We need a small servo motor for customers who build fast pick-and-place and packaging axes. It drives the axis without a gearbox, so it has to start and stop quickly: unloaded, it should reach full speed in about 10 ms. They need 1.61 N m continuously at standstill, 4.74 N m peak, and 0.62 kW at 6000 rpm. The 230 V drive exists: 325 V bus, 4.5 A continuous and 15.5 A peak (amplitude). It wants 2000 encoder lines with an index, commutation signals, and a warning before the winding burns. No brake.

It bolts to an IEC 60072 face: 60 j6 pilot 2.5 mm high, 75 mm bolt circle, 5.8 mm holes, with M5 socket screws put in from the motor's side. The shaft end is 11 j6 by 22.7 mm with a 4 x 4 x 16 key, and some customers add a 12 x 24 x 7 shaft seal. Belts pull sideways at mid shaft end with 15 kg at 6000 rpm or 27 kg at 1000 rpm; the bearings should last 30,000 hours. Keep everything within 160 mm behind the mounting face, the body inside an 80 mm square, and the mass under 2.5 kg. Cables have M23 plugs. They may leave on one side, up to 85 mm from the shaft axis, and the installer must be able to aim each one forwards, sideways or backwards.

It runs in 40 C air on a metal plate, in dry dust (IP50), with insulation to IEC 60664-1, category III. A repair bench should be able to change the encoder or a connector without cutting or soldering wires. We'll make 6,000 a year. It's a mid-priced product: cost matters, but not more than uptime. We're a motor winding and machining shop that assembles by hand at benches, so don't ask for two hard tools where one would do.

---

**What the bolts and the drive leave me**

At 6000 rpm, 0.62 kW is only 620 / 628 = 0.99 N m. The hard continuous case is standstill, 1.61 N m from 4.5 A. The side loads are 147 N at full speed and 265 N at 1000 rpm.

The mounting screws fix the motor's diameter. An M5 head on the 75 mm circle reaches in to 37.5 - 4.25 = 33.25 mm from the axis, and it needs that room behind the flange. With 2 mm of wall inside it, the stator can be about 62 mm across, however much of the 80 mm square I use. So I take a 70 mm square body, with scoops of 9 mm radius down its front corners for the heads and the key.

Inside 62 mm I can trade rotor diameter against length. Torque goes with diameter squared times length, inertia with the fourth power times length. A 40 mm rotor could be 36% shorter, but would have (40/32)² = 1.56 times the inertia. Quick starts matter more here, so the rotor is 32 mm across, in a 33 mm bore, with a 51 mm stack.

I choose twelve teeth and eight poles, one coil to a tooth. A winding that spans several teeth has long crossing end turns; these stop 6.9 mm from the steel. Each phase has four coils of 49 turns in series. For 1.61 N m it must link 1.61 / (1.5 x 4 x 4.5) = 0.060 Wb. That is 0.30 mWb per tooth, or 1.3 T in 4.5 x 51 mm of steel, which M400-50A carries. At 6000 rpm the line voltage peaks at √3 x 4 x 628 x 0.060 = 261 V. Cold magnets raise that to an estimated 289 V, still under the 325 V bus. With 61 turns the hot voltage alone would use up the bus.

A stator of separate teeth would take more copper, but the teeth must then be joined into a round bore. I keep a one-piece ring, 102 sheets of 0.5 mm interlocked in the die, and give up a 1.9 mm lane in each slot to the winding needle. The 0.56 mm wire, 0.61 mm over its enamel, still fills 49 x 0.292 / 24 = 60% of the space beside the lane.

**A quick rotor that cogs little**

Sixteen crowned NdFeB magnets sit on flats in two rows. Twelve teeth and eight poles cog 24 times a turn, every 15 degrees, so I turn the rows 7.5 degrees against each other. One lamination does both: its key stands 3.75 degrees off a pole, and the second pack is turned over. At full speed a 4.7 g magnet pulls outwards with 0.0047 x 0.0142 x 628² = 26 N, on 240 mm² of epoxy. A glass band goes over each row, and 0.5 mm of running gap remains.

The shaft is 42CrMo4, turned from heat-treated bar and ground on its seats. Bearing centres are 79.6 mm apart and the load acts 23.9 mm ahead of the front one, which therefore carries 1.3 times the load. With a 6001 of 5.1 kN rating, 191 N at 6000 rpm gives (5100/191)³ / 0.36 = 53,000 hours. At 265 N and 1000 rpm it is much the same. Bending at the front bearing is 265 x 23.9 = 6.3 N m, or 37 MPa in 12 mm before notch effects. The ring groove just ahead governs: 35 MPa in 11.5 mm. Even a notch factor of 5 makes that 175 MPa, against some 450 MPa for this steel in rotating bending.

The front bearing is fixed in the flange and on the shaft. The rear one, a 6000, slides against a wave washer, because the aluminium body grows more than the steel shaft.

**Four body pieces, and a stator that stays tight when hot**

A cast pot would save a joint. But one degree of draft over 82 mm moves the wall 1.4 mm, and I have 2 mm beside the scoops. So the housing is a 6063-T6 extrusion, bored in one chucking. The flange is a slice of 6061-T6 bar; nearly every face of it is turned anyway, so a casting die would save little. The end bell and cover are full of bosses and pockets and earn dies, in A380. Spigots and dowels align the joints. O-rings seal both housing joints and both connector seats, and a gasket seals the cover.

The housing is shrunk on with 0.08 mm. At 100 C it has grown 62 x 80 x 0.000011 = 0.055 mm more than the steel, so most of the grip is gone, and I won't load the 2 mm walls with a tighter fit. A band in the bore, 15 mm long and 0.1 mm deep, therefore holds epoxy. Peak torque shears it at about 0.05 MPa. A pin through the wall runs in a groove down the pack and keys it as well. The price is that a burnt stator is replaced together with its housing.

Inside the body, winding and bare live copper keep 3 mm from earthed metal, through air or along a surface. PPSU liners run 3 mm past the steel into moulded PPS end insulators; one mould serves both ends. A ring-shaped board with buried links joins the coils and forms the star, so nobody sorts 24 tails by hand. One thermal switch sits on a coil of each phase.

**Encoder and cables**

The encoder is a bought 40 mm hollow-shaft unit behind the rear bearing, where it can be reached by taking off the cover. Its hub clamps on a round 6 mm stub at any angle, and a sheet-spring tether stops the body turning. A keyed stub would fix the angle before anyone has measured the winding. Here direct current locks the rotor, the hub is turned to its index and clamped, and slots in the tether trim 10 degrees each way.

Fixed connectors can't be aimed, so I buy right-angle M23 units that swivel 180 degrees, each away from the other. Their leads end in latching plugs and one ring lug that pass through 15 mm holes in the end bell.

**Putting it together**

The stator is insulated, wound, soldered to its board, tested and varnished. It drops into the hot housing, where its epoxy is cured. The end bell goes on next, with the stator's sockets led through a window in its web. The rotor, already carrying the flange and both bearings, is guided in from the front. Connectors, encoder, plugs, gasket and cover follow from the side and rear.

**Against the brief**

- Continuous torque: to be tested. I estimate 1.63 N m hot against 1.61, which is a thin margin.
- Peak torque: to be tested; estimate 5.07 N m against 4.74.
- Power and speed: the open-circuit voltage fits the bus; 0.62 kW to be tested.
- Run-up: to be tested. Inertia is near 0.00004 kg m², so 0.00004 x 628 / 4.74 = 5 ms if peak torque holds all the way up.
- Heat: to be tested, and the main risk. At standstill the copper gives 3 x 3.18² x 1.8 = 55 W cold, more when hot. I estimate 116 C in the winding at standstill, and about 99 C on the housing at rated power. That is too hot to touch, and leaves some 20 degrees for the 120 C encoder. Against burns, a yellow hot-surface sign 15 mm wide sits on each flank, and the label's print and the manual, not made yet, must repeat it.
- Bearing life: 53,000 hours calculated against fatigue; whether the grease lasts 30,000 hours in a motor this hot is to be tested.
- Signals: met by the bought encoder's rating, 2000 lines with index and commutation. The winding warning, set at 140 C, is to be tested.
- Mounting face, shaft end and seal seat: met. Pilot 60 j6 x 2.5 mm, 5.8 mm holes on 75 mm; shaft 11 j6 x 22.7 mm, key 4 x 4 x 16; seal seat 24 H8, 9.5 mm deep for the 7 mm seal, over a 12 mm land.
- Length: met against 160 mm, 140.1 mm to the cover and 144.3 mm with a connector turned to the rear, not counting the cable's plug. That needs more than the 15.7 mm left, so the buyer must say whether it counts.
- Body: met, 70.2 mm square at the end bell, against 80.
- Cable side: met, 76.2 mm from the axis, against 85. Aimed sideways, a connector reaches 54 mm from the centreline.
- Cable directions: met, front through side to rear. Aimed forwards, a plug and its cable have 63.9 mm before the plane of the mounting face; whether the cable can bend within that over a wide plate is to be worked out.
- Mass: about 2.1 kg estimated, to be weighed.
- IP50: to be tested. Without the optional seal, only the front bearing's shield guards the shaft opening; if dust passes it, the seal must become standard.
- Insulation: 3 mm distances are built in, except in the bought power connector, whose crimps are drawn 1.4 mm from its earthed elbow. Its maker must prove category III there, or the crimps need sleeves; the voltage test remains.
- Repair: met. Encoder and connectors unplug and unscrew. The earth screw stands 23.3 mm from the shaft axis, where its head clears the encoder by 0.5 mm. At 22.3 mm the head would reach 0.4 mm behind the encoder, which would then have to come off, and be aligned again, each time the power connector is changed.
- Cost: not costed; parts, tools and bench hours must be priced for 6,000 a year before release.

design.py (build123d, millimetres) builds the pieces and their assembly, and ends with product, the parts list, where each made piece names the folder of its shop programs. Its other words: bodies: what moves as one, the first standing still; joins: how the copies of a body hold; joints: a tree, each at 0 in the pose drawn; holds_by: the pair that keeps a setting, or hand, or load; lifted: off the floor for this move; flexible: thin and springy; stops: copies that meet at the end of a range; cables: drawn only; order: each copy with the way it comes from, and how far; show: about six seconds of the product at work; in_place: wound, tied or threaded where it sits; yearly: how many are made in a year; spec: the ratings, loads, sizes and flows of such a product; drives: what moves each axis; tools: tool points with their payload; tolerances: datums, sizes and fits that matter, by piece. Part 1 of 2:

FILE: design.py
"""Low-inertia brushless servo motor, IEC frame 75: 230 V, 0.62 kW, 6000 rpm, 2000-line encoder, no brake.

It stands on its rear cover: "front" is the shaft end (+z), the connectors are on -x, the label on +x.
"""

from collections import namedtuple
from math import cos, radians, sin, tan

from build123d import *


YEARLY = 6000

# Body, in heights above the rear face
SQUARE, CORNER_R = 70, 7
MOUNT_Z, TIP_Z = 140.1, 162.8
FLANGE_T, COVER_H, HOUSING_Z = 9, 16.5, 49
GASKET_T, GASKET_SQUEEZED = 0.5, 0.4
FLANGE_Z = MOUNT_Z - FLANGE_T
BELL_Z = COVER_H + GASKET_SQUEEZED
HOUSING_H, BELL_H = FLANGE_Z - HOUSING_Z, HOUSING_Z - BELL_Z
LEAD_IN, EDGE_BREAK, CAST_STOCK, CAST_FILLET = 0.5, 0.3, 0.5, 0.8

# Screw holes
PITCH = {2: 0.4, 2.5: 0.45, 3: 0.5, 4: 0.7}
CLEARANCE = {2: 2.2, 2.5: 2.7, 3: 3.4, 4: 4.5}
CAP_HEAD = {2: (3.8, 1.5), 2.5: (4.5, 2), 3: (5.5, 2.5), 4: (7, 3)}  # ISO 4762: head, key
DRILL_POINT = 0.3  # length of a 118 degree point, in diameters

# Flange, IEC 60072: 60 j6 pilot, 75 bolt circle; seat for an optional 12 x 24 x 7 shaft seal
PILOT_D, PILOT_H, BOLT_CIRCLE, BOLT_HOLE = 60, 2.5, 75, 5.8
PILOT_FIT, PILOT_POSITION = [-0.007, 0.012], 0.03  # j6
SEAL_D, SEAL_W = 24, 7
SEAL_DEPTH = PILOT_H + SEAL_W  # the whole seal lies behind the mounting face, on the shaft's 12 land
FLANGE_SCREW_AT, FLANGE_CBORE_D, FLANGE_CBORE_DEPTH, HOLE_BREAK = (30, -17.5), 7.5, 4.4, 0.2
FLANGE_TAP = (4, 9, 11.5)  # thread, tapped depth, drilled depth
LIP_D, LIP_T, RELIEF_D = 21, 1, 25
FRONT_BOSS_D, FRONT_BOSS_H, FRONT_BOSS_CHAMFER = 34, 10.6, 1  # 3 clear of the end turns
SPIGOT_H, SPIGOT_PLAY = 4.4, 0.03
ORING_CORD, ORING_GROOVE_W, ORING_GROOVE_DEPTH, ORING_LAND = 1.5, 2, 1.2, 1
FRONT_ORING, REAR_ORING = 59.5, 58.5  # bores
DOWEL_D, DOWEL_L, DOWEL_AT = 3, 8, (30, 17)
DOWEL_TIGHT, DOWEL_SLIP, DOWEL_DEPTH = 2.98, 3.03, 5.5  # reamed

# Housing
SCOOP_R, SCOOP_AT, SCOOP_DEPTH, SCOOP_BLEND, TIE_AT = 9, 29.7, 40.8, 0.5, 30
GROOVE_PITCH, GROOVE_W, GROOVE_FLOOR_W, GROOVE_DEPTH, GROOVE_R = 23.6, 7, 5.6, 1.6, 0.5
STATOR_SEAT_D, REAR_REGISTER_D, EXTRUDED_BORE = 62, 61, 60
SEAL_RAMP = (0.35, 0.9)  # 20 degree lead-in for the O-rings
# Heat eases the shrink fit, so the stator is bonded too: a shallow band in its seat, behind the scoops, holds the epoxy.
BOND_Z, BOND_L, BOND_DEPTH, BOND_RAMP = 70, 15, 0.1, 0.5
TIE_TAP_DEPTH = 8
LABEL_L, LABEL_W, LABEL_R, LABEL_T, LABEL_Z = 77, 33, 3, 0.15, 80
HOT_SIGN_R, HOT_SIGN_CORNER, HOT_SIGN_T = 9.5, 1, 0.1  # 15 wide over its rounded corners

# Bearings: bore, outside, width, outside of the inner ring
FRONT_BEARING, REAR_BEARING = (12, 28, 8, 17.1), (10, 26, 8, 15.1)  # L10 is 53,000 h under the rated side loads
FRONT_BEARING_Z, REAR_BEARING_Z = 123.6, 44
BALL_SHARE, BEARING_PLAY = 0.12, 0.03  # a ball's radius as a share of outside less bore
JOURNAL_OVER, SEAT_OVER = 0.004, 0.01  # the inner rings are pressed on, the outer rings slide in
JOURNAL_FIT = {12: (0.001, 0.009), 10: (0.001, 0.007)}  # k5, by the bearing's bore
# Retaining rings: seated diameter, groove width, thickness, radial width (negative in a bore)
FLANGE_RING, SHAFT_RING = (29.4, 1.3, 1.2, -2.9), (11.5, 1.1, 1, 2.1)  # bevelled, and DIN 471
# Cold or hot, the bevelled ring wedges the front bearing against its shoulder, and an O-ring in the seat keeps it from creeping.
RING_BEVEL, RING_GROOVE_D, RING_SPRING, CREEP_RING_AT = 15, 30.2, 0.3, 5
WAVE_OD, WAVE_ID, WAVE_T, WAVE_ROOM, WAVE_FREE = 25.6, 21, 0.3, 1.5, 2.4

# End bell
BELL_SQUARE, BELL_CORNER_R, BELL_DRAFT = 70.2, 7.5, 0.9
ROOM_HALF, ROOM_CONNECTOR_SIDE, ROOM_DRAFT, ROOM_FILLET = 31.6, 28.5, 1.8, 2
TIE_BOSS_R, SCREW_BOSS_R, EARTH_BOSS_R = 4.3, 3.4, 3.1
WEB_T, REAR_BOSS_D, POCKET_FLOOR, POCKET_HOLE_D, SPIGOT_BORE = 3, 33, 2, 18, 55
WINDOW_R, WINDOW_W, WINDOW_FROM, WINDOW_SPAN = 22.3, 7, -62, 92  # way for the stator's leads with their sockets
SHORT_DRAFT = 3  # on low bosses and cored holes
TIE_CBORE_D, TIE_CBORE_DEPTH = 6, 3.4
TIE_CORE_D, TAP_CORE, BOSS_CORE = 3.3, (2.4, 7), (5.4, 21)  # cored holes: diameter, depth
COVER_SCREW_AT, COVER_TAP = (17.5, 29.5), (3, 7.5, 9.5)
POST_AT, POST_R, POST_TAP = 27, 2.8, (3, 7, 9)
EARTH_AT, EARTH_Z = (-22.5, 6), 42  # far enough out for the screw's head to pass the encoder
SEAT_X, WIRE_HOLE_D, CONNECTOR_TAP = -34.3, 15, (2.5, 4, 4.7)  # the screws lie outside the O-rings, so their holes are blind
WIRE_HOLE_DEPTH = 8

# Cover
COVER_SQUARE, COVER_DRAFT, COVER_EDGE_R = 69.2, 1.2, 1
COVER_FLOOR, COVER_ROOM_DRAFT, COVER_CBORE_D, COVER_CBORE_DEPTH = 2.5, 2.6, 6.6, 3.3
COVER_LAND_R, CORED_D, CORED_DEPTH = 4.8, 3, 9
CORNER_CORES, CORNER_CORE_D = ((23.2, 29.3), (29.6, 29.6)), 4.6  # the rib between them backs the gasket round a tie screw
TAB_W, TAB_T, TAB_H, TAB_PLAY = 3.6, 2.6, 2.4, 0.2  # pilots in the end bell

# Shaft end, IEC 60072: 11 j6 with a DIN 6885 key 4 x 4 x 16
SHAFT_END_D, KEY_W, KEY_L, KEYWAY_W, KEYWAY_DEPTH = 11, 4, 16, 3.98, 2.5
SHAFT_END_FIT, SHAFT_END_POSITION = [-0.003, 0.008], 0.02  # j6
TIP_COUNTERSINK = 4.8
TIP_TAP = (4, 10, 13)
COLLAR_D, CORE_SEAT_D, CORE_SEAT_OVER, NECK_D = 16.5, 14, 0.03, 9
STUB_D, STUB_PLAY, STUB_Z, TAIL_Z = 6, 0.015, 40, 9.5  # round, so that the encoder is clamped at any angle
CORE_KEYWAY_W, CORE_KEYWAY_DEPTH = 3, 1.3

# Stator: four coils a phase in star, 1.8 ohms. Hot, it gives 1.63 N m at 4.5 A and 5.07 N m at 15.5 A; cold, 289 V peak at 6000 rpm.
TEETH, TURNS, STACK_Z, SHEET_T, SHEETS = 12, 49, 63, 0.5, 102
STACK_L = SHEET_T * SHEETS
STACK_MIDDLE = STACK_Z + STACK_L / 2
CORE_STEEL = "electrical steel M400-50A"  # stator and rotor; the strip comes with a C5 insulating coat on both sides
STATOR_BORE, STATOR_SHRINK = 33, 0.08
INTERLOCK_D, INTERLOCK_H, STATOR_LOCK_R, ROTOR_LOCK_R = 1.5, 0.25, 27.3, 10  # half-shears that stake the sheets into packs in the die
PEG_AT, PEG_HOLE, PEG_D, PEG_L, LOCK_RELIEF = (27.6, 105), 1.5, 1.4, 1.5, (1.9, 0.4)  # pilots of the end insulators
# A pin under the label runs in a groove down the whole pack. It guides the pack into the hot housing, and keys it.
NOTCH_AT, NOTCH_W, STATOR_PIN_L, STATOR_PIN_Z = (28.5, 8), 3.1, 6, 110
TOOTH_W, TIP_BACK, YOKE_FACE, SLOT_MOUTH, SLOT_R = 4.5, 17.5, 27.7, 2.4, 0.5
HALF_PITCH = 180 / TEETH
FIRST_TOOTH = -3 * HALF_PITCH
TOOTH_PHASES = "UWV"  # anticlockwise from the first tooth, so that U, V, W turn the shaft clockwise, seen from its end: IEC 60034-8
CREEPAGE = 3  # from the winding and bare live copper to earthed metal: IEC 60664-1, 230 V, category III
NEEDLE_LANE, WIRE_D = 1.9, 0.56  # the wire, 0.61 over its enamel, fills 60% of the 24 mm2 on each side of the winding needle's lane
LINER_T, LINER_FLAP, COIL_EDGE = 0.25, 2.5, 0.15
WEDGE_T, WEDGE_W, WEDGE_PLAY, BARRIER_TO = 0.55, 3.8, 0.1, 28
INSULATOR_FLATS, INSULATOR_BORE, INSULATOR_T, INSULATOR_H, INSULATOR_PLAY, MOULD_DRAFT = 58, 33.1, CREEPAGE, 7.6, 0.1, 1
CHEEK_T, CHEEK_W, CHEEK_H, LUG_W, LUG_OFFSET, LUG_TEETH = 1.5, 4.2, 2, 2.4, 5.7, (75, 225, 315)
TAIL_R, TAIL_ANGLE, TAIL_OUT = 23.4, 6, 0.8
BOARD_T, RING_BOARD_ID, TAIL_HOLE, LEAD_HOLE, LEAD_ANGLE = 1.6, 37, 0.9, 1.5, 12
RING_BOARD_Z = STACK_Z - INSULATOR_H - BOARD_T
SWITCH_D, SWITCH_L, SWITCH_TEETH = 2.5, 6, (75, 105, 135)  # one on a coil of each phase

# Rotor: 8 poles in two skewed rows
POLES, SKEW, ROTOR_CORE_D, MAGNET_SEAT = 8, 7.5, 28, 12.75
MAGNET_W, MAGNET_T, MAGNET_EDGE, BAND_T, GLUE_GAP = 9.6, 3, 1.8, 0.25, 0.05
MAGNET_L = 25  # against the balance ring, on a pack that the die gauges to 25.5 +-0.25
LIGHTENING_D, LIGHTENING_R = 2.5, 10
BALANCE_D, BALANCE_T, BALANCE_RECESS_D = 29.5, 3, 23

# Encoder, a bought 40 mm hollow-shaft unit, and its tether
ENCODER_D, ENCODER_TOP, BODY_H, BODY_RELIEF, BODY_BORE = 40, 37, 17, 1, 8
BODY_Z = ENCODER_TOP - BODY_H
HUB_TOP, HUB_COLLAR_D, HUB_HEAD_D, SET_SCREW_Z, SET_SCREW_D, SET_SCREW_L, SET_SCREW_ANGLES = 39, 12, 10, 12.5, 2.5, 3, (45, 135)
TETHER_SCREW_R, ENCODER_TAP = 11.5, (2, 5, 6.4)
CAP_H, CAP_WALL, CAP_WINDOW, SHAFT_HOLE_D, SOCKET_X = 4.5, 1.2, (7, 15.6), 13, -11.3
TETHER_T, TETHER_D, TETHER_HOLE, TETHER_W, TETHER_BEND_R = 0.2, 28, 17, 16, 1.2
TETHER_DROP, TETHER_REACH, TETHER_SLOT_W, TETHER_TRIM, TETHER_CORNER = 5, 30.6, 3.4, 10, 1
POST_Z = ENCODER_TOP - TETHER_DROP + TETHER_T
LUG_T, LUG_L, TOOTHED_T = 0.7, 10, 0.4

# Keyed, latching plugs under the cover: ways, pitch, thickness and length of the socket, how far the plug goes in and stands out
Pair = namedtuple("Pair", "ways pitch thick length nose out")
ENCODER_PAIR, PHASE_PAIR, THERMAL_PAIR = Pair(11, 1, 2.9, 4.3, 3.4, 3), Pair(3, 3.5, 5, 13, 7, 6), Pair(2, 2.5, 4, 13, 7, 6)
SOCKET_END, SOCKET_WALL, PLUG_KEY = 1, 0.5, (0.4, 2)
LATCH_W, LATCH_T, LATCH_ROOT, BARB, CATCH_L = 3, 0.5, 0.8, 0.4, 1.8
EAR_R, EAR_T, EAR_REACH, EAR_UP = 2.8, 1.5, 3.2, 7.5
EAR_Z = POST_Z - CAST_STOCK

# Rotatable right-angle M23 x 1 receptacles
SWIVEL_Z, MOUTH_Z, CONNECTOR_Y, CONNECTOR_TOP = MOUNT_Z - 104.1, MOUNT_Z - 63.9, 13.7, 76.2
ELBOW_D, ELBOW_L, ELBOW_RIM_D, ELBOW_RIM_H, MITRE_BEAD, SPINE_W = 25.6, 23, 26.4, 2, 0.15, 8
ELBOW_FLATS, ELBOW_FLAT_L, RECESS_AT, RECESS_L, RECESS_DEPTH = 24.6, 18, 9, 5, 0.7
MITRE_BAND, HEEL_LID_T, COLLAR_NICK = 1.6, 0.3, (0.6, 0.3)
HEEL_LID = [(-9, 38), (-7.5, 30), (-9, 22), (-13.5, 16)]  # the edge of the lid over the elbow's heel: toward the mouth, along the swivel
SWIVEL_RANGE, BASE_COLLAR, BASE_FLUTE_R = 180, 1.5, 2.8
BARREL_X = ELBOW_RIM_D / 2 - CONNECTOR_TOP
BARREL_UP, MOUTH_L = SEAT_X - BARREL_X, MOUTH_Z - SWIVEL_Z
BASE_SQUARE, BASE_T, BASE_HOLES, BASE_H, BASE_NECK_D, BASE_FLATS = 25.7, 2.7, 19.8, 14.2, 25, 23.6
THREAD_D, THREAD_ROOT, THREAD_FROM, THREAD_TURNS, BARREL_BORE, BARREL_RING_AT = 23, 21.9, 26.4, 8, 20.4, 25.3
SWIVEL_D, SWIVEL_FROM, SEAT_RING, BARREL_RING = 19, 7, 17, 21
SWIVEL_PLAY, STOP_SPAN, ELBOW_BORE = 0.05, 120, 18
INSERT_FROM, INSERT_FACE, INSERT_WALL, PIN_FROM = 19, 28, 0.9, 16
POWER_PIN, SIGNAL_PIN = (2, 23.6), (1, 21)  # diameter, length

# Wiring
PHASE_WIRE_D, SIGNAL_WIRE_D, THERMAL_WIRE_D = 1.6, 0.7, 0.9
PHASE_LEADS = {"U": ("brown", 4.5, -19), "V": ("black", 6.5, -23), "W": ("blue", 8.5, -21)}  # colour, z of its loop in the cover, x of its riser
LEAD_BENDS, LOOP_BOW, THERMAL_DROP, THERMAL_RUN = (45.5, 42), 17, (17.6, 35), (19.5, 50.1)
EARTH_KNEE_Y, RISER_X, LOOP_Z, THERMAL_LOOP_Z = -7, -23.5, 10.1, 3.4
GATHERED, BUNDLE_D, CABLE_TIE_W, CABLE_TIE_X, FAN_OUT_X = {-1: 0.28, 1: 0.34}, 5, 2.5, -31, -38

STANDING, HANGING = (Align.CENTER, Align.CENTER, Align.MIN), (Align.CENTER, Align.CENTER, Align.MAX)


def polar(r, angle):
    return r * cos(radians(angle)), r * sin(radians(angle))


def turned(point, angle):
    v = Vector(point).rotate(Axis.Z, angle)
    return v.X, v.Y


def four_corners(x, y):
    return [(x, y), (-x, y), (-x, -y), (x, -y)]


MOUNT_HOLES = [polar(BOLT_CIRCLE / 2, 45 + 90 * k) for k in range(4)]
FLANGE_SCREWS = [turned(FLANGE_SCREW_AT, 90 * k) for k in range(4)]
TIE_SCREWS, COVER_SCREWS = four_corners(TIE_AT, TIE_AT), four_corners(*COVER_SCREW_AT)
BASE_SCREWS = four_corners(BASE_HOLES / 2, BASE_HOLES / 2)
POSTS = [(0, POST_AT), (0, -POST_AT)]
SOCKET_POSTS = [(POST_AT, side * DOWEL_AT[1]) for side in (-1, 1)]  # the second is also the dowel's boss
TABS = {0: ROOM_HALF - TAB_PLAY, 90: ROOM_HALF - TAB_PLAY, 180: ROOM_CONNECTOR_SIDE - TAB_PLAY, 270: ROOM_HALF - TAB_PLAY}
TETHER_SCREWS = [polar(TETHER_SCREW_R, 45 + 90 * k) for k in range(4)]
TOOTH_ANGLES = [FIRST_TOOTH + 2 * HALF_PITCH * k for k in range(TEETH)]
LEAD_PADS = [polar(TAIL_R, a - LEAD_ANGLE) for a in TOOTH_ANGLES[:3]]
START_PADS = [polar(TAIL_R, a - TAIL_ANGLE) for a in TOOTH_ANGLES[:3]]  # each phase's first tail is doubled back in its hole
STATOR_LOCKS = [polar(STATOR_LOCK_R, 45 + 90 * k) for k in range(4)]
ROTOR_LOCKS = [polar(ROTOR_LOCK_R, (SKEW + 360 / POLES) / 2 + 90 * k) for k in range(4)]
PEGS = [polar(PEG_AT[0], side * PEG_AT[1]) for side in (-1, 1)]
ROWS = [(STACK_Z + STACK_L - MAGNET_L, SKEW / 2), (STACK_Z, -SKEW / 2)]  # foot and turn of each magnet row
MAGNETS = [(z, skew + 360 / POLES * k) for z, skew in ROWS for k in range(POLES)]
# Contacts, from the barrel's axis: power A to D, its five spares, feedback 1 to 17
POWER_PINS = [polar(6.2, 90 + 60 * k) for k in range(4)]
SPARE_PINS = [(0, 0), *(polar(6, -48 + 32 * k) for k in range(4))]
FEEDBACK_PINS = [*(polar(6.4, 270 + 360 / 11 * k) for k in range(11)), *(polar(3.3, 252 + 72 * k) for k in range(5)), (0, 0)]


def half_section(points):
    """The half section of a round piece about z, from (radius, z) corners."""
    with BuildSketch(Plane.XZ) as section:
        with BuildLine():
            Polyline(points, close=True)
        make_face()
    return section.sketch


def drilled_hole(d, depth):
    """A blind hole, down from z = 0."""
    with BuildPart() as hole:
        revolve(half_section([(0, 0), (d / 2, 0), (d / 2, -depth), (0, -depth - DRILL_POINT * d)]), Axis.Z)
    return hole.part


def tapped_hole(d, depth, drilled):
    with BuildPart() as hole:
        add(drilled_hole(d - PITCH[d], drilled))
        Cylinder(d / 2, depth, align=HANGING)
    return hole.part


def band(r0, r1, z0, z1):
    return half_section([(r0, z0), (r1, z0), (r1, z1), (r0, z1)])


# ---------------------------------------------------------------- flange (z = 0 on the housing)

PILOT_TOP = FLANGE_T + PILOT_H
FRONT_SEAT, FRONT_SEAT_R = FRONT_BEARING_Z - FLANGE_Z, (FRONT_BEARING[1] + SEAT_OVER) / 2
FRONT_SHOULDER = FRONT_SEAT + FRONT_BEARING[2]
FRONT_SPIGOT_R = (STATOR_SEAT_D - SPIGOT_PLAY) / 2
PILOT_PROFILE = [(PILOT_D / 2 - EDGE_BREAK, PILOT_TOP), (PILOT_D / 2, PILOT_TOP - EDGE_BREAK), (PILOT_D / 2, FLANGE_T)]
SEAL_PROFILE = [(SEAL_D / 2 + EDGE_BREAK, PILOT_TOP), (SEAL_D / 2, PILOT_TOP - LEAD_IN), (SEAL_D / 2, PILOT_TOP - SEAL_DEPTH),
                (LIP_D / 2, PILOT_TOP - SEAL_DEPTH), (LIP_D / 2, PILOT_TOP - SEAL_DEPTH - LIP_T)]
FRONT_SPIGOT_PROFILE = [(FRONT_BOSS_D / 2 - FRONT_BOSS_CHAMFER, -FRONT_BOSS_H), (FRONT_BOSS_D / 2, FRONT_BOSS_CHAMFER - FRONT_BOSS_H), (FRONT_BOSS_D / 2, -SPIGOT_H),
                        (FRONT_SPIGOT_R - LEAD_IN, -SPIGOT_H), (FRONT_SPIGOT_R, LEAD_IN - SPIGOT_H), (FRONT_SPIGOT_R, 0)]
FRONT_SEAT_PROFILE = [(FRONT_SEAT_R + LEAD_IN, -FRONT_BOSS_H), (FRONT_SEAT_R, LEAD_IN - FRONT_BOSS_H),
                      (FRONT_SEAT_R, FRONT_SHOULDER), (RELIEF_D / 2, FRONT_SHOULDER), (RELIEF_D / 2, SEAL_PROFILE[-1][1])]
RING_BACK = FRONT_SEAT - FLANGE_RING[2]
RING_RISE = (RING_GROOVE_D / 2 - FRONT_SEAT_R) * tan(radians(RING_BEVEL))
RING_GROOVE = [(FRONT_SEAT_R, RING_BACK), (RING_GROOVE_D / 2, RING_BACK + RING_RISE), (RING_GROOVE_D / 2, RING_BACK + FLANGE_RING[1])]
CREEP_GROOVE = (FRONT_SEAT_R + ORING_GROOVE_DEPTH, *(FRONT_SEAT + CREEP_RING_AT + side * ORING_GROOVE_W / 2 for side in (-1, 1)))


def flange_section():
    with BuildSketch() as section:
        RectangleRounded(SQUARE, SQUARE, CORNER_R)
    return section.sketch


def make_flange():
    with BuildPart() as flange:
        extrude(flange_section(), FLANGE_T)
        revolve(half_section([(0, -FRONT_BOSS_H), *FRONT_SPIGOT_PROFILE, *PILOT_PROFILE[::-1], (0, PILOT_TOP)]), Axis.Z)
        revolve(half_section([(0, -FRONT_BOSS_H), *FRONT_SEAT_PROFILE, *SEAL_PROFILE[::-1], (0, PILOT_TOP)]), Axis.Z, mode=Mode.SUBTRACT)
        revolve(half_section([(0, RING_BACK), *RING_GROOVE, (0, RING_GROOVE[-1][1])]), Axis.Z, mode=Mode.SUBTRACT)
        revolve(band(0, *CREEP_GROOVE), Axis.Z, mode=Mode.SUBTRACT)
        revolve(band(STATOR_SEAT_D / 2 - ORING_GROOVE_DEPTH, STATOR_SEAT_D / 2, -ORING_LAND - ORING_GROOVE_W, -ORING_LAND), Axis.Z, mode=Mode.SUBTRACT)
        with Locations(Plane.XY.offset(FLANGE_T)):
            with Locations(*MOUNT_HOLES):
                CounterSinkHole(BOLT_HOLE / 2, BOLT_HOLE / 2 + HOLE_BREAK, counter_sink_angle=90)
            with Locations(*FLANGE_SCREWS):
                CounterBoreHole(CLEARANCE[4] / 2, FLANGE_CBORE_D / 2, FLANGE_CBORE_DEPTH)
                CounterSinkHole(CLEARANCE[4] / 2, FLANGE_CBORE_D / 2 + HOLE_BREAK, counter_sink_angle=90)
        with Locations(Pos(*DOWEL_AT) * Rot(180, 0, 0)):
            add(drilled_hole(DOWEL_SLIP, DOWEL_DEPTH), mode=Mode.SUBTRACT)
    return flange.part


# ---------------------------------------------------------------- housing (z = 0 on the end bell)

STACK_SHOULDER = STACK_Z - HOUSING_Z
HOUSING_BORE = [(STATOR_SEAT_D / 2 + SEAL_RAMP[0], HOUSING_H), (STATOR_SEAT_D / 2, HOUSING_H - SEAL_RAMP[1]), (STATOR_SEAT_D / 2, STACK_SHOULDER),
                (REAR_REGISTER_D / 2, STACK_SHOULDER), (REAR_REGISTER_D / 2, SEAL_RAMP[1]), (REAR_REGISTER_D / 2 + SEAL_RAMP[0], 0)]
BOND_FOOT = BOND_Z - HOUSING_Z
BOND_BAND = [(STATOR_SEAT_D / 2, BOND_FOOT + BOND_L + BOND_RAMP), (STATOR_SEAT_D / 2 + BOND_DEPTH, BOND_FOOT + BOND_L),
             (STATOR_SEAT_D / 2 + BOND_DEPTH, BOND_FOOT), (STATOR_SEAT_D / 2, BOND_FOOT - BOND_RAMP)]


def housing_section():
    """The extrusion: two grooves on each flank, and solid corners."""
    with BuildSketch() as section:
        add(flange_section())
        half, floor = SQUARE / 2, SQUARE / 2 - GROOVE_DEPTH
        with PolarLocations(0, 2), GridLocations(GROOVE_PITCH, 0, 2, 1):
            Polygon((-GROOVE_FLOOR_W / 2, floor), (GROOVE_FLOOR_W / 2, floor), (GROOVE_W / 2, half), (-GROOVE_W / 2, half), align=None, mode=Mode.SUBTRACT)
        fillet(section.vertices().filter_by_position(Axis.X, -GROOVE_PITCH, GROOVE_PITCH), GROOVE_R)
        Circle(EXTRUDED_BORE / 2, mode=Mode.SUBTRACT)
    return section.sketch


def make_housing():
    with BuildPart() as scoop:
        Cylinder(SCOOP_R, SCOOP_DEPTH, align=HANGING)
        fillet(scoop.edges().sort_by(Axis.Z)[0], SCOOP_BLEND)
    with BuildPart() as housing:
        extrude(housing_section(), HOUSING_H)
        revolve(half_section([(0, HOUSING_H), *HOUSING_BORE, (0, 0)]), Axis.Z, mode=Mode.SUBTRACT)
        revolve(half_section([(0, BOND_BAND[0][1]), *BOND_BAND, (0, BOND_BAND[-1][1])]), Axis.Z, mode=Mode.SUBTRACT)
        with Locations(Plane.XY.offset(HOUSING_H)):
            with Locations(*four_corners(SCOOP_AT, SCOOP_AT)):  # room for the heads of ISO 4762 M5 mounting screws
                add(scoop.part, mode=Mode.SUBTRACT)
            with Locations(*FLANGE_SCREWS):
                add(tapped_hole(*FLANGE_TAP), mode=Mode.SUBTRACT)
            with Locations(DOWEL_AT):
                add(drilled_hole(DOWEL_TIGHT, DOWEL_DEPTH), mode=Mode.SUBTRACT)
        with Locations(*TIE_SCREWS):
            Hole((3 - PITCH[3]) / 2)
            Cylinder(3 / 2, TIE_TAP_DEPTH, align=STANDING, mode=Mode.SUBTRACT)
        with Locations(Pos(*DOWEL_AT) * Rot(180, 0, 0)):
            add(drilled_hole(DOWEL_TIGHT, DOWEL_DEPTH), mode=Mode.SUBTRACT)
        with Locations(Pos(*NOTCH_AT, STATOR_PIN_Z - HOUSING_Z) * Rot(0, 90, 0)):
            Cylinder(DOWEL_TIGHT / 2, SQUARE / 2, align=STANDING, mode=Mode.SUBTRACT)
    return housing.part


def make_label():
    with BuildPart() as label:
        with BuildSketch():
            RectangleRounded(LABEL_L, LABEL_W, LABEL_R)
        extrude(amount=LABEL_T)
    return label.part


def make_hot_sign():
    """It fits on the land between a flank's two grooves."""
    with BuildPart() as sign:
        with BuildSketch() as outline:
            Polygon(*[polar(HOT_SIGN_R, 90 + 120 * k) for k in range(3)], align=None)
            fillet(outline.vertices(), HOT_SIGN_CORNER)
        extrude(amount=HOT_SIGN_T)
    return sign.part


# ---------------------------------------------------------------- end bell (z = 0 on the gasket)

WEB_UNDER = BELL_H - WEB_T
POCKET_TOP = REAR_BEARING_Z + REAR_BEARING[2] + LEAD_IN - BELL_Z
POCKET_BOTTOM = REAR_BEARING_Z - WAVE_ROOM - BELL_Z
BOSS_BOTTOM = POCKET_BOTTOM - POCKET_FLOOR
POCKET_R = (REAR_BEARING[1] + SEAT_OVER) / 2
REAR_SPIGOT_R, SPIGOT_TOP = (REAR_REGISTER_D - SPIGOT_PLAY) / 2, BELL_H + SPIGOT_H
REAR_SPIGOT_PROFILE = [(REAR_SPIGOT_R - LEAD_IN, SPIGOT_TOP), (REAR_SPIGOT_R, SPIGOT_TOP - LEAD_IN), (REAR_SPIGOT_R, BELL_H)]
POCKET_PROFILE = [(POCKET_R + LEAD_IN, POCKET_TOP), (POCKET_R, POCKET_TOP - LEAD_IN), (POCKET_R, POCKET_BOTTOM)]


def core_pin(d, depth):
    """A cored hole, down from z = 0."""
    with BuildPart() as pin:
        Cone(d / 2 - depth * tan(radians(ROOM_DRAFT)), d / 2, depth, align=HANGING)
    return pin.part


def bell_core():
    """The room that the die's core leaves in the end bell."""
    with BuildPart() as core:
        with BuildSketch(Plane.XY.offset(-CAST_STOCK)) as room:
            with Locations(((ROOM_HALF - ROOM_CONNECTOR_SIDE) / 2, 0)):
                Rectangle(ROOM_HALF + ROOM_CONNECTOR_SIDE, 2 * ROOM_HALF)
            for places, r in ((TIE_SCREWS, TIE_BOSS_R), (COVER_SCREWS, SCREW_BOSS_R)):
                with Locations(*[Pos(x, y) * Rot(0, 0, 90 if y > 0 else -90) for x, y in places]):
                    Circle(r, mode=Mode.SUBTRACT)
            fillet(room.vertices(), ROOM_FILLET)
        extrude(amount=WEB_UNDER + CAST_STOCK)
        draft(core.faces().sort_by(Axis.Z)[1:-1], Plane.XY.offset(-CAST_STOCK), ROOM_DRAFT)
        fillet(core.edges().group_by(Axis.Z)[-1], CAST_FILLET)
        under_web = Plane.XY.offset(WEB_UNDER)
        for at, r, z in (((0, 0), REAR_BOSS_D / 2, BOSS_BOTTOM), (EARTH_AT, EARTH_BOSS_R, EARTH_Z - BELL_Z)):
            with Locations(under_web), Locations(at):
                Cone(r, r + (WEB_UNDER - z) * tan(radians(SHORT_DRAFT)), WEB_UNDER - z, align=HANGING, mode=Mode.SUBTRACT)
        post_h = WEB_UNDER - (POST_Z - BELL_Z) + CAST_STOCK
        for at, toward_wall in zip(POSTS + SOCKET_POSTS, (90, -90, 0, 0)):
            with BuildSketch(under_web.offset(-post_h)):
                with Locations(Pos(*at) * Rot(0, 0, toward_wall) * Pos(POST_R, 0)):
                    SlotCenterToCenter(2 * POST_R, 2 * POST_R)
            extrude(amount=post_h, taper=-ROOM_DRAFT, mode=Mode.SUBTRACT)
        with Locations(Pos(0, 0, -CAST_STOCK) * Rot(180, 0, 0)):
            with Locations(*TIE_SCREWS):
                add(core_pin(TIE_CORE_D, BELL_H / 2 + CAST_STOCK))
            with Locations(*COVER_SCREWS, *[(*at, post_h - WEB_UNDER - CAST_STOCK) for at in POSTS + SOCKET_POSTS]):
                add(core_pin(*TAP_CORE))
    return core.part


def bell_casting():
    with BuildPart() as casting:
        with BuildSketch(Plane.XY.offset(-CAST_STOCK)):
            RectangleRounded(BELL_SQUARE, BELL_SQUARE, BELL_CORNER_R)
        extrude(amount=BELL_H + 2 * CAST_STOCK, taper=BELL_DRAFT)
        slope, top = tan(radians(SHORT_DRAFT)), SPIGOT_TOP + CAST_STOCK
        with Locations((0, 0, BELL_H + CAST_STOCK)):
            Cone(REAR_SPIGOT_R + CAST_STOCK + slope * SPIGOT_H, REAR_SPIGOT_R + CAST_STOCK, SPIGOT_H, align=STANDING)
            with Locations(*TIE_SCREWS):
                add(core_pin(TIE_CORE_D, BELL_H / 2 + CAST_STOCK), mode=Mode.SUBTRACT)
            with Locations(*COVER_SCREWS):
                add(core_pin(*BOSS_CORE), mode=Mode.SUBTRACT)
            with Locations(DOWEL_AT):
                add(core_pin(TAP_CORE[0], DOWEL_DEPTH), mode=Mode.SUBTRACT)
        mouth = POCKET_R - EDGE_BREAK
        front = half_section([
            (0, BOSS_BOTTOM), (POCKET_HOLE_D / 2, BOSS_BOTTOM), (POCKET_HOLE_D / 2 + 2 * slope * POCKET_FLOOR, POCKET_BOTTOM + CAST_STOCK),
            (mouth - slope * (POCKET_TOP - POCKET_BOTTOM), POCKET_BOTTOM + CAST_STOCK), (mouth, POCKET_TOP), (REAR_BOSS_D / 2, POCKET_TOP),
            (REAR_BOSS_D / 2 + LEAD_IN, BELL_H), (SPIGOT_BORE / 2 - LEAD_IN, BELL_H), (SPIGOT_BORE / 2, top), (0, top)])
        revolve(front, Axis.Z, mode=Mode.SUBTRACT)
        fillet(casting.edges().filter_by(GeomType.CIRCLE).filter_by_position(Axis.Z, BELL_H - 0.1, BELL_H + 0.1), CAST_FILLET)
        add(bell_core(), mode=Mode.SUBTRACT)
        with BuildSketch(Plane.XY.offset(WEB_UNDER)):
            SlotArc(Edge.make_circle(WINDOW_R, start_angle=WINDOW_FROM, end_angle=WINDOW_FROM + WINDOW_SPAN), WINDOW_W)
        extrude(amount=WEB_T + CAST_FILLET, taper=-2 * SHORT_DRAFT, mode=Mode.SUBTRACT)
    return casting.part


def make_end_bell():
    with BuildPart() as bell:
        add(bell_casting())
        over = SPIGOT_TOP + 2 * CAST_STOCK
        revolve(half_section([(0, SPIGOT_TOP), *REAR_SPIGOT_PROFILE, (SQUARE, BELL_H), (SQUARE, over), (0, over)]), Axis.Z, mode=Mode.SUBTRACT)
        revolve(half_section([(0, POCKET_TOP), *POCKET_PROFILE, (0, POCKET_BOTTOM)]), Axis.Z, mode=Mode.SUBTRACT)
        revolve(band(REAR_REGISTER_D / 2 - ORING_GROOVE_DEPTH, REAR_REGISTER_D / 2, BELL_H + ORING_LAND, BELL_H + ORING_LAND + ORING_GROOVE_W), Axis.Z, mode=Mode.SUBTRACT)
        split(bisect_by=Plane.XY)
        split(bisect_by=Plane.YZ.offset(SEAT_X))
        with Locations((0, 0, POST_Z - BELL_Z)):  # the tether's seats
            Box(3 * POST_R, 2 * (TETHER_REACH + EDGE_BREAK), 2 * CAST_STOCK, align=HANGING, mode=Mode.SUBTRACT)
        with Locations(Rot(180, 0, 0)):
            with Locations(*TIE_SCREWS):
                CounterBoreHole(CLEARANCE[3] / 2, TIE_CBORE_D / 2, TIE_CBORE_DEPTH)
            with Locations(*COVER_SCREWS):
                add(tapped_hole(*COVER_TAP), mode=Mode.SUBTRACT)
            with Locations(*[(*at, BELL_Z - POST_Z) for at in POSTS], *[(*at, BELL_Z - EAR_Z) for at in SOCKET_POSTS]):
                add(tapped_hole(*POST_TAP), mode=Mode.SUBTRACT)
        with Locations((*EARTH_AT, EARTH_Z - BELL_Z)):
            Cylinder(3 / 2, HOUSING_Z - EARTH_Z, align=STANDING, mode=Mode.SUBTRACT)
        with Locations((*DOWEL_AT, BELL_H)):
            add(drilled_hole(DOWEL_SLIP, DOWEL_DEPTH), mode=Mode.SUBTRACT)
        with Locations(*[Pos(0, 0, -BELL_Z) * connector_seat(side) for side in (-1, 1)]):
            Cylinder(WIRE_HOLE_D / 2, WIRE_HOLE_DEPTH, align=HANGING, mode=Mode.SUBTRACT)
            with Locations(*BASE_SCREWS):
                add(tapped_hole(*CONNECTOR_TAP), mode=Mode.SUBTRACT)
    return bell.part


# ---------------------------------------------------------------- cover and gasket

COVER_PARTING = COVER_H + CAST_STOCK


def cover_opening():
    """The inside of cover and gasket, round the lands that take the screws and close the tie screws' counterbores."""
    with BuildSketch() as room:
        Rectangle(2 * ROOM_HALF, 2 * ROOM_HALF)
        x, y = COVER_SCREW_AT
        with Locations(*four_corners((x + SQUARE) / 2, y)):
            SlotCenterToCenter(SQUARE - x, 2 * COVER_LAND_R, mode=Mode.SUBTRACT)
        fillet([v for v in room.vertices() if max(abs(v.X), abs(v.Y)) > ROOM_HALF - 0.1], ROOM_FILLET)
    return room.sketch


def cover_tabs():
    """Four ribs that rise past the rim as pilots."""
    with BuildPart() as tabs:
        for angle, face in TABS.items():
            with BuildSketch(Plane.XY.offset(COVER_FLOOR).rotated((0, 0, angle))):
                with Locations((face - TAB_T, 0)):
                    Rectangle(ROOM_HALF + 1 - face + TAB_T, TAB_W, align=(Align.MIN, Align.CENTER))
            extrude(amount=COVER_H + TAB_H - COVER_FLOOR, taper=COVER_ROOM_DRAFT)
    return tabs.part


def cover_core():
    depth, slope = COVER_PARTING - COVER_FLOOR, tan(radians(SHORT_DRAFT))
    with BuildPart() as core:
        extrude(Pos(0, 0, COVER_PARTING) * Rot(180, 0, 0) * cover_opening(), depth, taper=COVER_ROOM_DRAFT)
        fillet(core.edges().group_by(Axis.Z)[0], COVER_EDGE_R)
        add(cover_tabs(), mode=Mode.SUBTRACT)
        with Locations(Plane.XY.offset(COVER_PARTING)):
            with Locations(*COVER_SCREWS):
                Cone(CORED_D / 2 - slope * CORED_DEPTH, CORED_D / 2, CORED_DEPTH, align=HANGING)
            with Locations(*[at for core_at in CORNER_CORES for at in four_corners(*core_at)]):
                Cone(CORNER_CORE_D / 2 - slope * depth, CORNER_CORE_D / 2, depth, align=HANGING)
    return core.part


def cover_casting():
    with BuildPart() as casting:
        with BuildSketch(Plane.XY.offset(COVER_PARTING).reverse()):
            RectangleRounded(COVER_SQUARE, COVER_SQUARE, CORNER_R)
        extrude(amount=COVER_PARTING, taper=COVER_DRAFT)
        fillet(casting.edges().group_by(Axis.Z)[0], COVER_EDGE_R)
        add(cover_core(), mode=Mode.SUBTRACT)
        add(cover_tabs())
        with Locations(*COVER_SCREWS):
            Cone(COVER_CBORE_D / 2, COVER_CBORE_D / 2 - tan(radians(2 * SHORT_DRAFT)) * COVER_CBORE_DEPTH, COVER_CBORE_DEPTH, align=STANDING, mode=Mode.SUBTRACT)
    return casting.part


def make_cover():
    with BuildPart() as cover:
        add(cover_casting())
        with BuildSketch(Plane.XY.offset(COVER_H)):
            Rectangle(SQUARE, SQUARE)
            for angle, face in TABS.items():
                with PolarLocations(face - TAB_T, 1, angle):
                    Rectangle(2 * TAB_T, TAB_W, mode=Mode.SUBTRACT)
        extrude(amount=TAB_H, mode=Mode.SUBTRACT)
        with Locations(*COVER_SCREWS):
            Hole(CLEARANCE[3] / 2)
    return cover.part


def make_cover_gasket():
    with BuildPart() as gasket:
        with BuildSketch():
            RectangleRounded(COVER_SQUARE, COVER_SQUARE, CORNER_R)
            add(cover_opening(), mode=Mode.SUBTRACT)
            with Locations(*COVER_SCREWS):
                Circle(CLEARANCE[3] / 2, mode=Mode.SUBTRACT)
        extrude(amount=GASKET_T)
    return gasket.part


# ---------------------------------------------------------------- rotor (the shaft's z = 0 is its tail)

def stepped(steps):
    """The outline of a shaft from its thin end on: (diameter, where it begins, chamfer) for each step, then where it ends."""
    points, way = [], 1 if steps[-1] > steps[0][1] else -1
    ends = [step[1] for step in steps[1:-1]] + [steps[-1]]
    for (d, start, edge), end in zip(steps[:-1], ends):
        points += [(d / 2 - edge, start - TAIL_Z), (d / 2, start + way * edge - TAIL_Z), (d / 2, end - TAIL_Z)]
    return points


SHAFT_L, COLLAR_Z = TIP_Z - TAIL_Z, STACK_Z + STACK_L + BALANCE_T
SHAFT_FRONT = stepped([(SHAFT_END_D, TIP_Z, LEAD_IN), (FRONT_BEARING[0] + JOURNAL_OVER, MOUNT_Z, EDGE_BREAK),
                       (COLLAR_D, FRONT_BEARING_Z, EDGE_BREAK), COLLAR_Z])
SHAFT_REAR = stepped([(STUB_D - STUB_PLAY, TAIL_Z, LEAD_IN), (NECK_D, STUB_Z, LEAD_IN), (REAR_BEARING[0] + JOURNAL_OVER, REAR_BEARING_Z - LEAD_IN, EDGE_BREAK),
                      (CORE_SEAT_D + CORE_SEAT_OVER, REAR_BEARING_Z + REAR_BEARING[2], LEAD_IN), COLLAR_Z])
CORE_KEYWAY = (REAR_BEARING_Z + REAR_BEARING[2] - CORE_KEYWAY_W - TAIL_Z, STACK_Z + STACK_L - TAIL_Z)  # the cutter's centre, from and to


def key_side(x):
    """A plane x from the shaft's axis on the key's side, with its own x along the shaft."""
    return Plane(origin=(-x, 0, 0), x_dir=(0, 0, 1), z_dir=(-1, 0, 0))


def make_shaft():
    with BuildPart() as shaft:
        revolve(half_section([(0, 0), *SHAFT_REAR, *SHAFT_FRONT[::-1], (0, SHAFT_L)]), Axis.Z)
        groove = FRONT_BEARING_Z + FRONT_BEARING[2] - TAIL_Z
        revolve(band(SHAFT_RING[0] / 2, COLLAR_D / 2, groove, groove + SHAFT_RING[1]), Axis.Z, mode=Mode.SUBTRACT)
        with Locations((0, 0, SHAFT_L)):
            add(tapped_hole(*TIP_TAP), mode=Mode.SUBTRACT)
            Cone(0, TIP_COUNTERSINK / 2, TIP_COUNTERSINK / 2 / tan(radians(30)), align=HANGING, mode=Mode.SUBTRACT)
        with BuildSketch(key_side(SHAFT_END_D / 2 - KEYWAY_DEPTH)):
            with Locations((SHAFT_L, 0)):
                SlotOverall(2 * KEY_L, KEYWAY_W)
        with BuildSketch(key_side(CORE_SEAT_D / 2 - CORE_KEYWAY_DEPTH)):
            with Locations((sum(CORE_KEYWAY) / 2, 0)):
                SlotCenterToCenter(CORE_KEYWAY[1] - CORE_KEYWAY[0], CORE_KEYWAY_W)
        extrude(amount=KEY_W, mode=Mode.SUBTRACT)
    return shaft.part


def make_key():
    """z = 0 at its square end."""
    with BuildPart() as key:
        with BuildSketch(key_side(0)):
            SlotOverall(2 * KEY_L, KEY_W)
            split(bisect_by=Plane.YZ, keep=Keep.BOTTOM)
        extrude(amount=KEY_W)
        chamfer(key.edges().group_by(Axis.X)[0], 0.2)
    return key.part


def interlocked_sheet(outline, locks):
    """A lamination whose pegs sit in the pits of the next."""
    with BuildPart() as sheet:
        extrude(outline, SHEET_T)
        with Locations(*locks):
            Cylinder(INTERLOCK_D / 2, SHEET_T + INTERLOCK_H, align=STANDING)
            Cylinder(INTERLOCK_D / 2, INTERLOCK_H, align=STANDING, mode=Mode.SUBTRACT)
    return sheet.part


def make_rotor_lamination():
    """Its key stands half the skew off a pole, so a pack that is turned over makes the second row."""
    with BuildSketch() as outline:
        Circle(ROTOR_CORE_D / 2)
        Circle((CORE_SEAT_D + CORE_SEAT_OVER + GLUE_GAP) / 2, mode=Mode.SUBTRACT)
        with Locations((-CORE_SEAT_D / 2, 0)):
            RectangleRounded(2 * (CORE_KEYWAY_DEPTH - 0.2), CORE_KEYWAY_W - GLUE_GAP, EDGE_BREAK)
        with PolarLocations(MAGNET_SEAT + MAGNET_T / 2, POLES, SKEW / 2):
            Rectangle(MAGNET_T, MAGNET_W + 2 * GLUE_GAP, mode=Mode.SUBTRACT)
        with PolarLocations(LIGHTENING_R, POLES, SKEW / 2):
            Circle(LIGHTENING_D / 2, mode=Mode.SUBTRACT)
    return interlocked_sheet(outline.sketch, ROTOR_LOCKS)


CROWN_SAG = MAGNET_T - MAGNET_EDGE
CROWN_R = (MAGNET_W**2 / 4 + CROWN_SAG**2) / (2 * CROWN_SAG)


def make_magnet():
    with BuildPart() as magnet:
        with BuildSketch():
            Rectangle(2 * MAGNET_T, MAGNET_W, align=(Align.MIN, Align.CENTER))
            with Locations(Pos(MAGNET_T - CROWN_R, 0) * Rot(0, 0, 180)):
                Circle(CROWN_R, mode=Mode.INTERSECT)
        extrude(amount=MAGNET_L)
    return magnet.part


def make_rotor_band():
    """Tape drawn taut from crown to crown."""
    with BuildPart() as tape:
        for over, mode in ((BAND_T, Mode.ADD), (0, Mode.SUBTRACT)):
            with BuildSketch():
                RegularPolygon(MAGNET_SEAT + MAGNET_T - CROWN_R, POLES)
                offset(amount=CROWN_R + over)
            extrude(amount=MAGNET_L, mode=mode)
    return tape.part


BALANCE_FLOOR = BALANCE_T - LOCK_RELIEF[1]
BALANCE_RIM = [(BALANCE_D / 2 - EDGE_BREAK, BALANCE_T), (BALANCE_D / 2, BALANCE_T - EDGE_BREAK), (BALANCE_D / 2, 0)]
BALANCE_BORE = [(BALANCE_RECESS_D / 2, BALANCE_T), (BALANCE_RECESS_D / 2, BALANCE_FLOOR), (CORE_SEAT_D / 2 + EDGE_BREAK, BALANCE_FLOOR),
                (CORE_SEAT_D / 2, BALANCE_FLOOR - EDGE_BREAK), (CORE_SEAT_D / 2, EDGE_BREAK), (CORE_SEAT_D / 2 + EDGE_BREAK, 0)]


def make_balance_ring():
    """Its recess clears the pegs of the pack's last sheet."""
    with BuildPart() as ring:
        revolve(half_section(BALANCE_RIM + BALANCE_BORE[::-1]), Axis.Z)
    return ring.part


# ---------------------------------------------------------------- stator (a slot lies on +x)

LINER_L, LINER_BACK = STACK_L + 2 * INSULATOR_T, TIP_BACK + WEDGE_PLAY + WEDGE_T
FLAP_GAP = NEEDLE_LANE - 2 * LINER_T
COIL_FROM, COIL_TO, COIL_WINDOW = LINER_BACK + LINER_T, YOKE_FACE - LINER_T, TOOTH_W + 2 * LINER_T
INSULATOR_WALL = INSULATOR_FLATS / 2 - YOKE_FACE - INSULATOR_PLAY


def beside_slot(along, gap):
    """The point at this height along a tooth that leaves gap to its mirror image across the slot."""
    return (along - gap / 2 * sin(radians(HALF_PITCH))) / cos(radians(HALF_PITCH)), -gap / 2


def both_sides(side, *middle):
    return [*side, *middle, *[(x, -y) for x, y in side[::-1]]]


def slot_wall(back, mouth, play=0):
    """The corners round one slot, from behind one tooth tip to behind the next."""
    flank = [turned((along, TOOTH_W / 2 - play), -HALF_PITCH) for along in (back, YOKE_FACE + play)]
    return both_sides([beside_slot(back, mouth), *flank], beside_slot(YOKE_FACE + play, 0))


def slot_outline(play=0):
    wall, inside = slot_wall(TIP_BACK, SLOT_MOUTH, play), STATOR_BORE / 2 - 1
    with BuildSketch() as slot:
        with BuildLine():
            FilletPolyline(wall, radius=SLOT_R)
            Polyline(wall[-1], (inside, SLOT_MOUTH / 2), (inside, -SLOT_MOUTH / 2), wall[0])
        make_face()
    return slot.sketch


def notch_outline():
    with BuildSketch() as notch:
        with Locations(NOTCH_AT):
            RectangleRounded(NOTCH_W, NOTCH_W, EDGE_BREAK, align=(Align.MIN, Align.CENTER))
    return notch.sketch


def make_stator_lamination():
    with BuildSketch() as outline:
        Circle((STATOR_SEAT_D + STATOR_SHRINK) / 2)
        Circle(STATOR_BORE / 2, mode=Mode.SUBTRACT)
        with PolarLocations(0, TEETH):
            add(slot_outline(), mode=Mode.SUBTRACT)
        add(notch_outline(), mode=Mode.SUBTRACT)
        with Locations(*PEGS):
            Circle(PEG_HOLE / 2, mode=Mode.SUBTRACT)
    return interlocked_sheet(outline.sketch, STATOR_LOCKS)


def stator_end_outline(bore):
    """Twelve flats, which pass the stator pin."""
    with BuildSketch() as outline:
        RegularPolygon(INSULATOR_FLATS / 2, TEETH, major_radius=False)
        Circle(bore / 2, mode=Mode.SUBTRACT)
    return outline.sketch


def lug_places(way):
    """Uneven lugs clock the connection board; way is -1 on the insulator, which is turned over."""
    return [Rot(0, 0, way * a) * Pos((INSULATOR_FLATS - INSULATOR_WALL) / 2, way * LUG_OFFSET) for a in LUG_TEETH]


def lock_reliefs():
    with BuildPart() as reliefs:
        with Locations(*STATOR_LOCKS):
            Cylinder(LOCK_RELIEF[0] / 2, LOCK_RELIEF[1], align=STANDING)
    return reliefs.part

def make_end_insulator():
    with BuildPart() as insulator:
        with BuildSketch():
            add(stator_end_outline(INSULATOR_BORE))
            with PolarLocations(0, TEETH):
                add(slot_outline(INSULATOR_PLAY), mode=Mode.SUBTRACT)
        extrude(amount=INSULATOR_T)
        for flat, draft_angle, mode in ((INSULATOR_FLATS / 2, MOULD_DRAFT, Mode.ADD), (YOKE_FACE + INSULATOR_PLAY, -MOULD_DRAFT, Mode.SUBTRACT)):
            with BuildSketch(Plane.XY.offset(INSULATOR_T)):  # a wall between the end turns and the housing
                RegularPolygon(flat, TEETH, major_radius=False)
            extrude(amount=INSULATOR_H - INSULATOR_T, taper=draft_angle, mode=mode)
        with BuildSketch(Plane.XY.offset(INSULATOR_T)):  # cheeks keep the end turns out of the bore
            with PolarLocations(COIL_FROM - CHEEK_T / 2, TEETH, HALF_PITCH):
                Rectangle(CHEEK_T, CHEEK_W)
        extrude(amount=CHEEK_H, taper=MOULD_DRAFT)
        with BuildSketch(Plane.XY.offset(INSULATOR_H)):
            with Locations(*lug_places(-1)):
                Rectangle(INSULATOR_WALL - 2 * INSULATOR_PLAY, LUG_W)
        extrude(amount=BOARD_T, taper=MOULD_DRAFT)
        with Locations(*PEGS):
            Cylinder(PEG_D / 2, PEG_L, align=HANGING)
        chamfer(insulator.edges().group_by(Axis.Z)[0], EDGE_BREAK)
        add(lock_reliefs(), mode=Mode.SUBTRACT)
    return insulator.part


def liner_folds():
    wall = slot_wall(LINER_BACK, FLAP_GAP)
    return both_sides([(wall[0][0] + LINER_FLAP, wall[0][1])], *wall)


def make_slot_liner():
    """Creased film. Its flaps stand out through the slot's mouth during winding, and are then folded over the coils."""
    with BuildPart() as liner:
        with BuildSketch():
            with BuildLine():
                FilletPolyline(liner_folds(), radius=SLOT_R)
                offset(amount=LINER_T, side=Side.LEFT)
            make_face()
        extrude(amount=LINER_L, dir=(0, 0, 1))
    return liner.part


def make_phase_barrier():
    """Its head is the slot wedge, behind the tooth tips; its stem fills the needle's lane and holds the liner's flaps shut."""
    stem, under = FLAP_GAP - 2 * WEDGE_PLAY, LINER_BACK - WEDGE_T
    side = [beside_slot(under, WEDGE_W), beside_slot(LINER_BACK, WEDGE_W), beside_slot(LINER_BACK, stem), (BARRIER_TO, -stem / 2)]
    with BuildPart() as barrier:
        with BuildSketch() as section:
            Polygon(beside_slot(under, 0), *both_sides(side), align=None)
            fillet(section.vertices().filter_by(lambda v: abs(v.Y) > WEDGE_PLAY), WEDGE_T / 3)
        extrude(amount=LINER_L)
    return barrier.part


def coil_build(x):
    """How thick the coil lies on its tooth."""
    return x * tan(radians(HALF_PITCH)) - NEEDLE_LANE / 2 / cos(radians(HALF_PITCH)) - COIL_WINDOW / 2


def make_coil():
    """Round a tooth on +x, z = 0 at the stack's middle; both tails go through the connection board."""
    with BuildPart() as coil:
        for x in (COIL_FROM, COIL_TO):
            with BuildSketch(Plane.YZ.offset(x)):
                RectangleRounded(COIL_WINDOW + 2 * coil_build(x), LINER_L + 2 * coil_build(x), coil_build(x))
        loft(ruled=True)
        Box(SQUARE, COIL_WINDOW, LINER_L, mode=Mode.SUBTRACT)
        chamfer(coil.faces().filter_by(Axis.X).edges(), COIL_EDGE)
        with Locations(*[(*polar(TAIL_R, side * TAIL_ANGLE), -LINER_L / 2) for side in (-1, 1)]):
            Cylinder(WIRE_D / 2, INSULATOR_H - INSULATOR_T + BOARD_T + TAIL_OUT, align=HANGING)
    return coil.part


def connection_board_outline():
    with BuildSketch() as outline:
        add(stator_end_outline(RING_BOARD_ID))
        with Locations(*[place * Pos(INSULATOR_WALL / 2, 0) for place in lug_places(1)]):
            RectangleRounded(2 * INSULATOR_WALL, LUG_W + 0.4, 0.5, mode=Mode.SUBTRACT)
    return outline.sketch


def make_connection_board():
    with BuildPart() as board:
        extrude(connection_board_outline(), BOARD_T)
        with Locations(*[polar(TAIL_R, a + side * TAIL_ANGLE) for a in TOOTH_ANGLES for side in (-1, 1)]):
            Hole(TAIL_HOLE / 2)
        with Locations(*LEAD_PADS, *START_PADS):
            Hole(LEAD_HOLE / 2)
    return board.part


# Each thermal switch is wedged between the board and the sloping end turn of one coil.
SWITCH_Z = RING_BOARD_Z + BOARD_T + SWITCH_D / 2
SWITCH_R = (STACK_Z - INSULATOR_T - SWITCH_Z - SWITCH_D / 2 / cos(radians(HALF_PITCH)) - coil_build(0)) / tan(radians(HALF_PITCH))


def make_thermal_switch():
    """A sleeved bead along y."""
    with BuildPart() as switch:
        Cylinder(SWITCH_D / 2, SWITCH_L, rotation=(90, 0, 0))
        chamfer(switch.edges().filter_by(GeomType.CIRCLE), LEAD_IN)
    return switch.part


# ---------------------------------------------------------------- encoder (the body's z = 0 is on its cap, the hub's at its rear end)

def make_encoder_body():
    """The tether's boss stands proud, so that the wings are free of the body."""
    bore, shoulder = BODY_BORE / 2 + BEARING_PLAY, BODY_H - BODY_RELIEF
    with BuildPart() as body:
        revolve(half_section([(bore, 0), (ENCODER_D / 2, 0), (ENCODER_D / 2, shoulder), (TETHER_D / 2, shoulder), (TETHER_D / 2, BODY_H), (bore, BODY_H)]), Axis.Z)
        with Locations(*[(*at, BODY_H) for at in TETHER_SCREWS]):
            add(tapped_hole(*ENCODER_TAP), mode=Mode.SUBTRACT)
    return body.part


def make_encoder_hub():
    bore, length, collar, head = STUB_D / 2, HUB_TOP - TAIL_Z, BODY_Z - BEARING_PLAY - TAIL_Z, ENCODER_TOP + BEARING_PLAY - TAIL_Z
    with BuildPart() as hub:
        revolve(half_section([(bore, 0), (HUB_COLLAR_D / 2, 0), (HUB_COLLAR_D / 2, collar), (BODY_BORE / 2, collar), (BODY_BORE / 2, head),
                              (HUB_HEAD_D / 2, head), (HUB_HEAD_D / 2, length), (bore + EDGE_BREAK, length), (bore, length - EDGE_BREAK)]), Axis.Z)
        with Locations(*[Pos(0, 0, SET_SCREW_Z - TAIL_Z) * Rot(0, 0, a) * Rot(0, 90, 0) for a in SET_SCREW_ANGLES]):
            Cylinder(SET_SCREW_D / 2, HUB_COLLAR_D, align=STANDING, mode=Mode.SUBTRACT)
    return hub.part


def make_encoder_cap():
    with BuildPart() as cap:
        Cylinder(ENCODER_D / 2, CAP_H, align=STANDING)
        Cylinder(ENCODER_D / 2 - CAP_WALL, CAP_H - CAP_WALL, align=STANDING, mode=Mode.SUBTRACT)
        Hole(SHAFT_HOLE_D / 2)
        with BuildSketch(Plane.XY.offset(CAP_H)):
            with Locations((SOCKET_X, 0)):
                RectangleRounded(*CAP_WINDOW, 1)
        extrude(amount=-CAP_WALL, mode=Mode.SUBTRACT)
    return cap.part


def tether_outline(longer=0):
    """Seen along the shaft, or in the flat with longer wings. Their ends and slots are arcs about the shaft."""
    with BuildSketch() as wing:
        Rectangle(TETHER_W, SQUARE, align=(Align.CENTER, Align.MIN))
        with Locations((0, longer)):
            Circle(TETHER_REACH, mode=Mode.INTERSECT)
            SlotArc(Edge.make_circle(POST_AT, start_angle=90 - TETHER_TRIM, end_angle=90 + TETHER_TRIM), TETHER_SLOT_W, mode=Mode.SUBTRACT)
    with BuildSketch() as outline:
        Circle(TETHER_D / 2)
        with PolarLocations(0, 2):
            add(wing.sketch)
        fillet([v for v in outline.face().outer_wire().vertices() if abs(v.Y) > 1], TETHER_CORNER)
        Circle(TETHER_HOLE / 2, mode=Mode.SUBTRACT)
        with Locations(*TETHER_SCREWS):
            Circle(CLEARANCE[2] / 2, mode=Mode.SUBTRACT)
    return outline.sketch


def make_tether():
    """Stiff about the shaft and soft along it; once the hub is clamped, its slots give the fine trim of the commutation."""
    mid, leg = TETHER_T / 2, ENCODER_D / 2 + TETHER_BEND_R + TETHER_T / 2
    wing = [(leg, mid), (leg, mid - TETHER_DROP), (TETHER_REACH + 1, mid - TETHER_DROP)]
    with BuildPart() as tether:
        with BuildSketch(Plane.YZ):
            with BuildLine():
                FilletPolyline([(-y, z) for y, z in wing[::-1]] + wing, radius=TETHER_BEND_R + mid)
                offset(amount=mid)
            make_face()
        extrude(amount=TETHER_D, both=True)
        extrude(tether_outline(), 2 * TETHER_DROP, both=True, mode=Mode.INTERSECT)
    return tether.part


# ---------------------------------------------------------------- plugs (z = 0 at the socket's mouth, which faces the rear; the latch is on -x)

def socket_width(pair):
    return pair.ways * pair.pitch + 2 * SOCKET_END


def ear_offset(pair):
    return socket_width(pair) / 2 + EAR_REACH


ENCODER_MOUTH = (SOCKET_X, 0, BODY_Z - ENCODER_PAIR.length)
PHASE_MOUTH = (POST_AT, SOCKET_POSTS[0][1] + ear_offset(PHASE_PAIR), EAR_Z - EAR_UP)
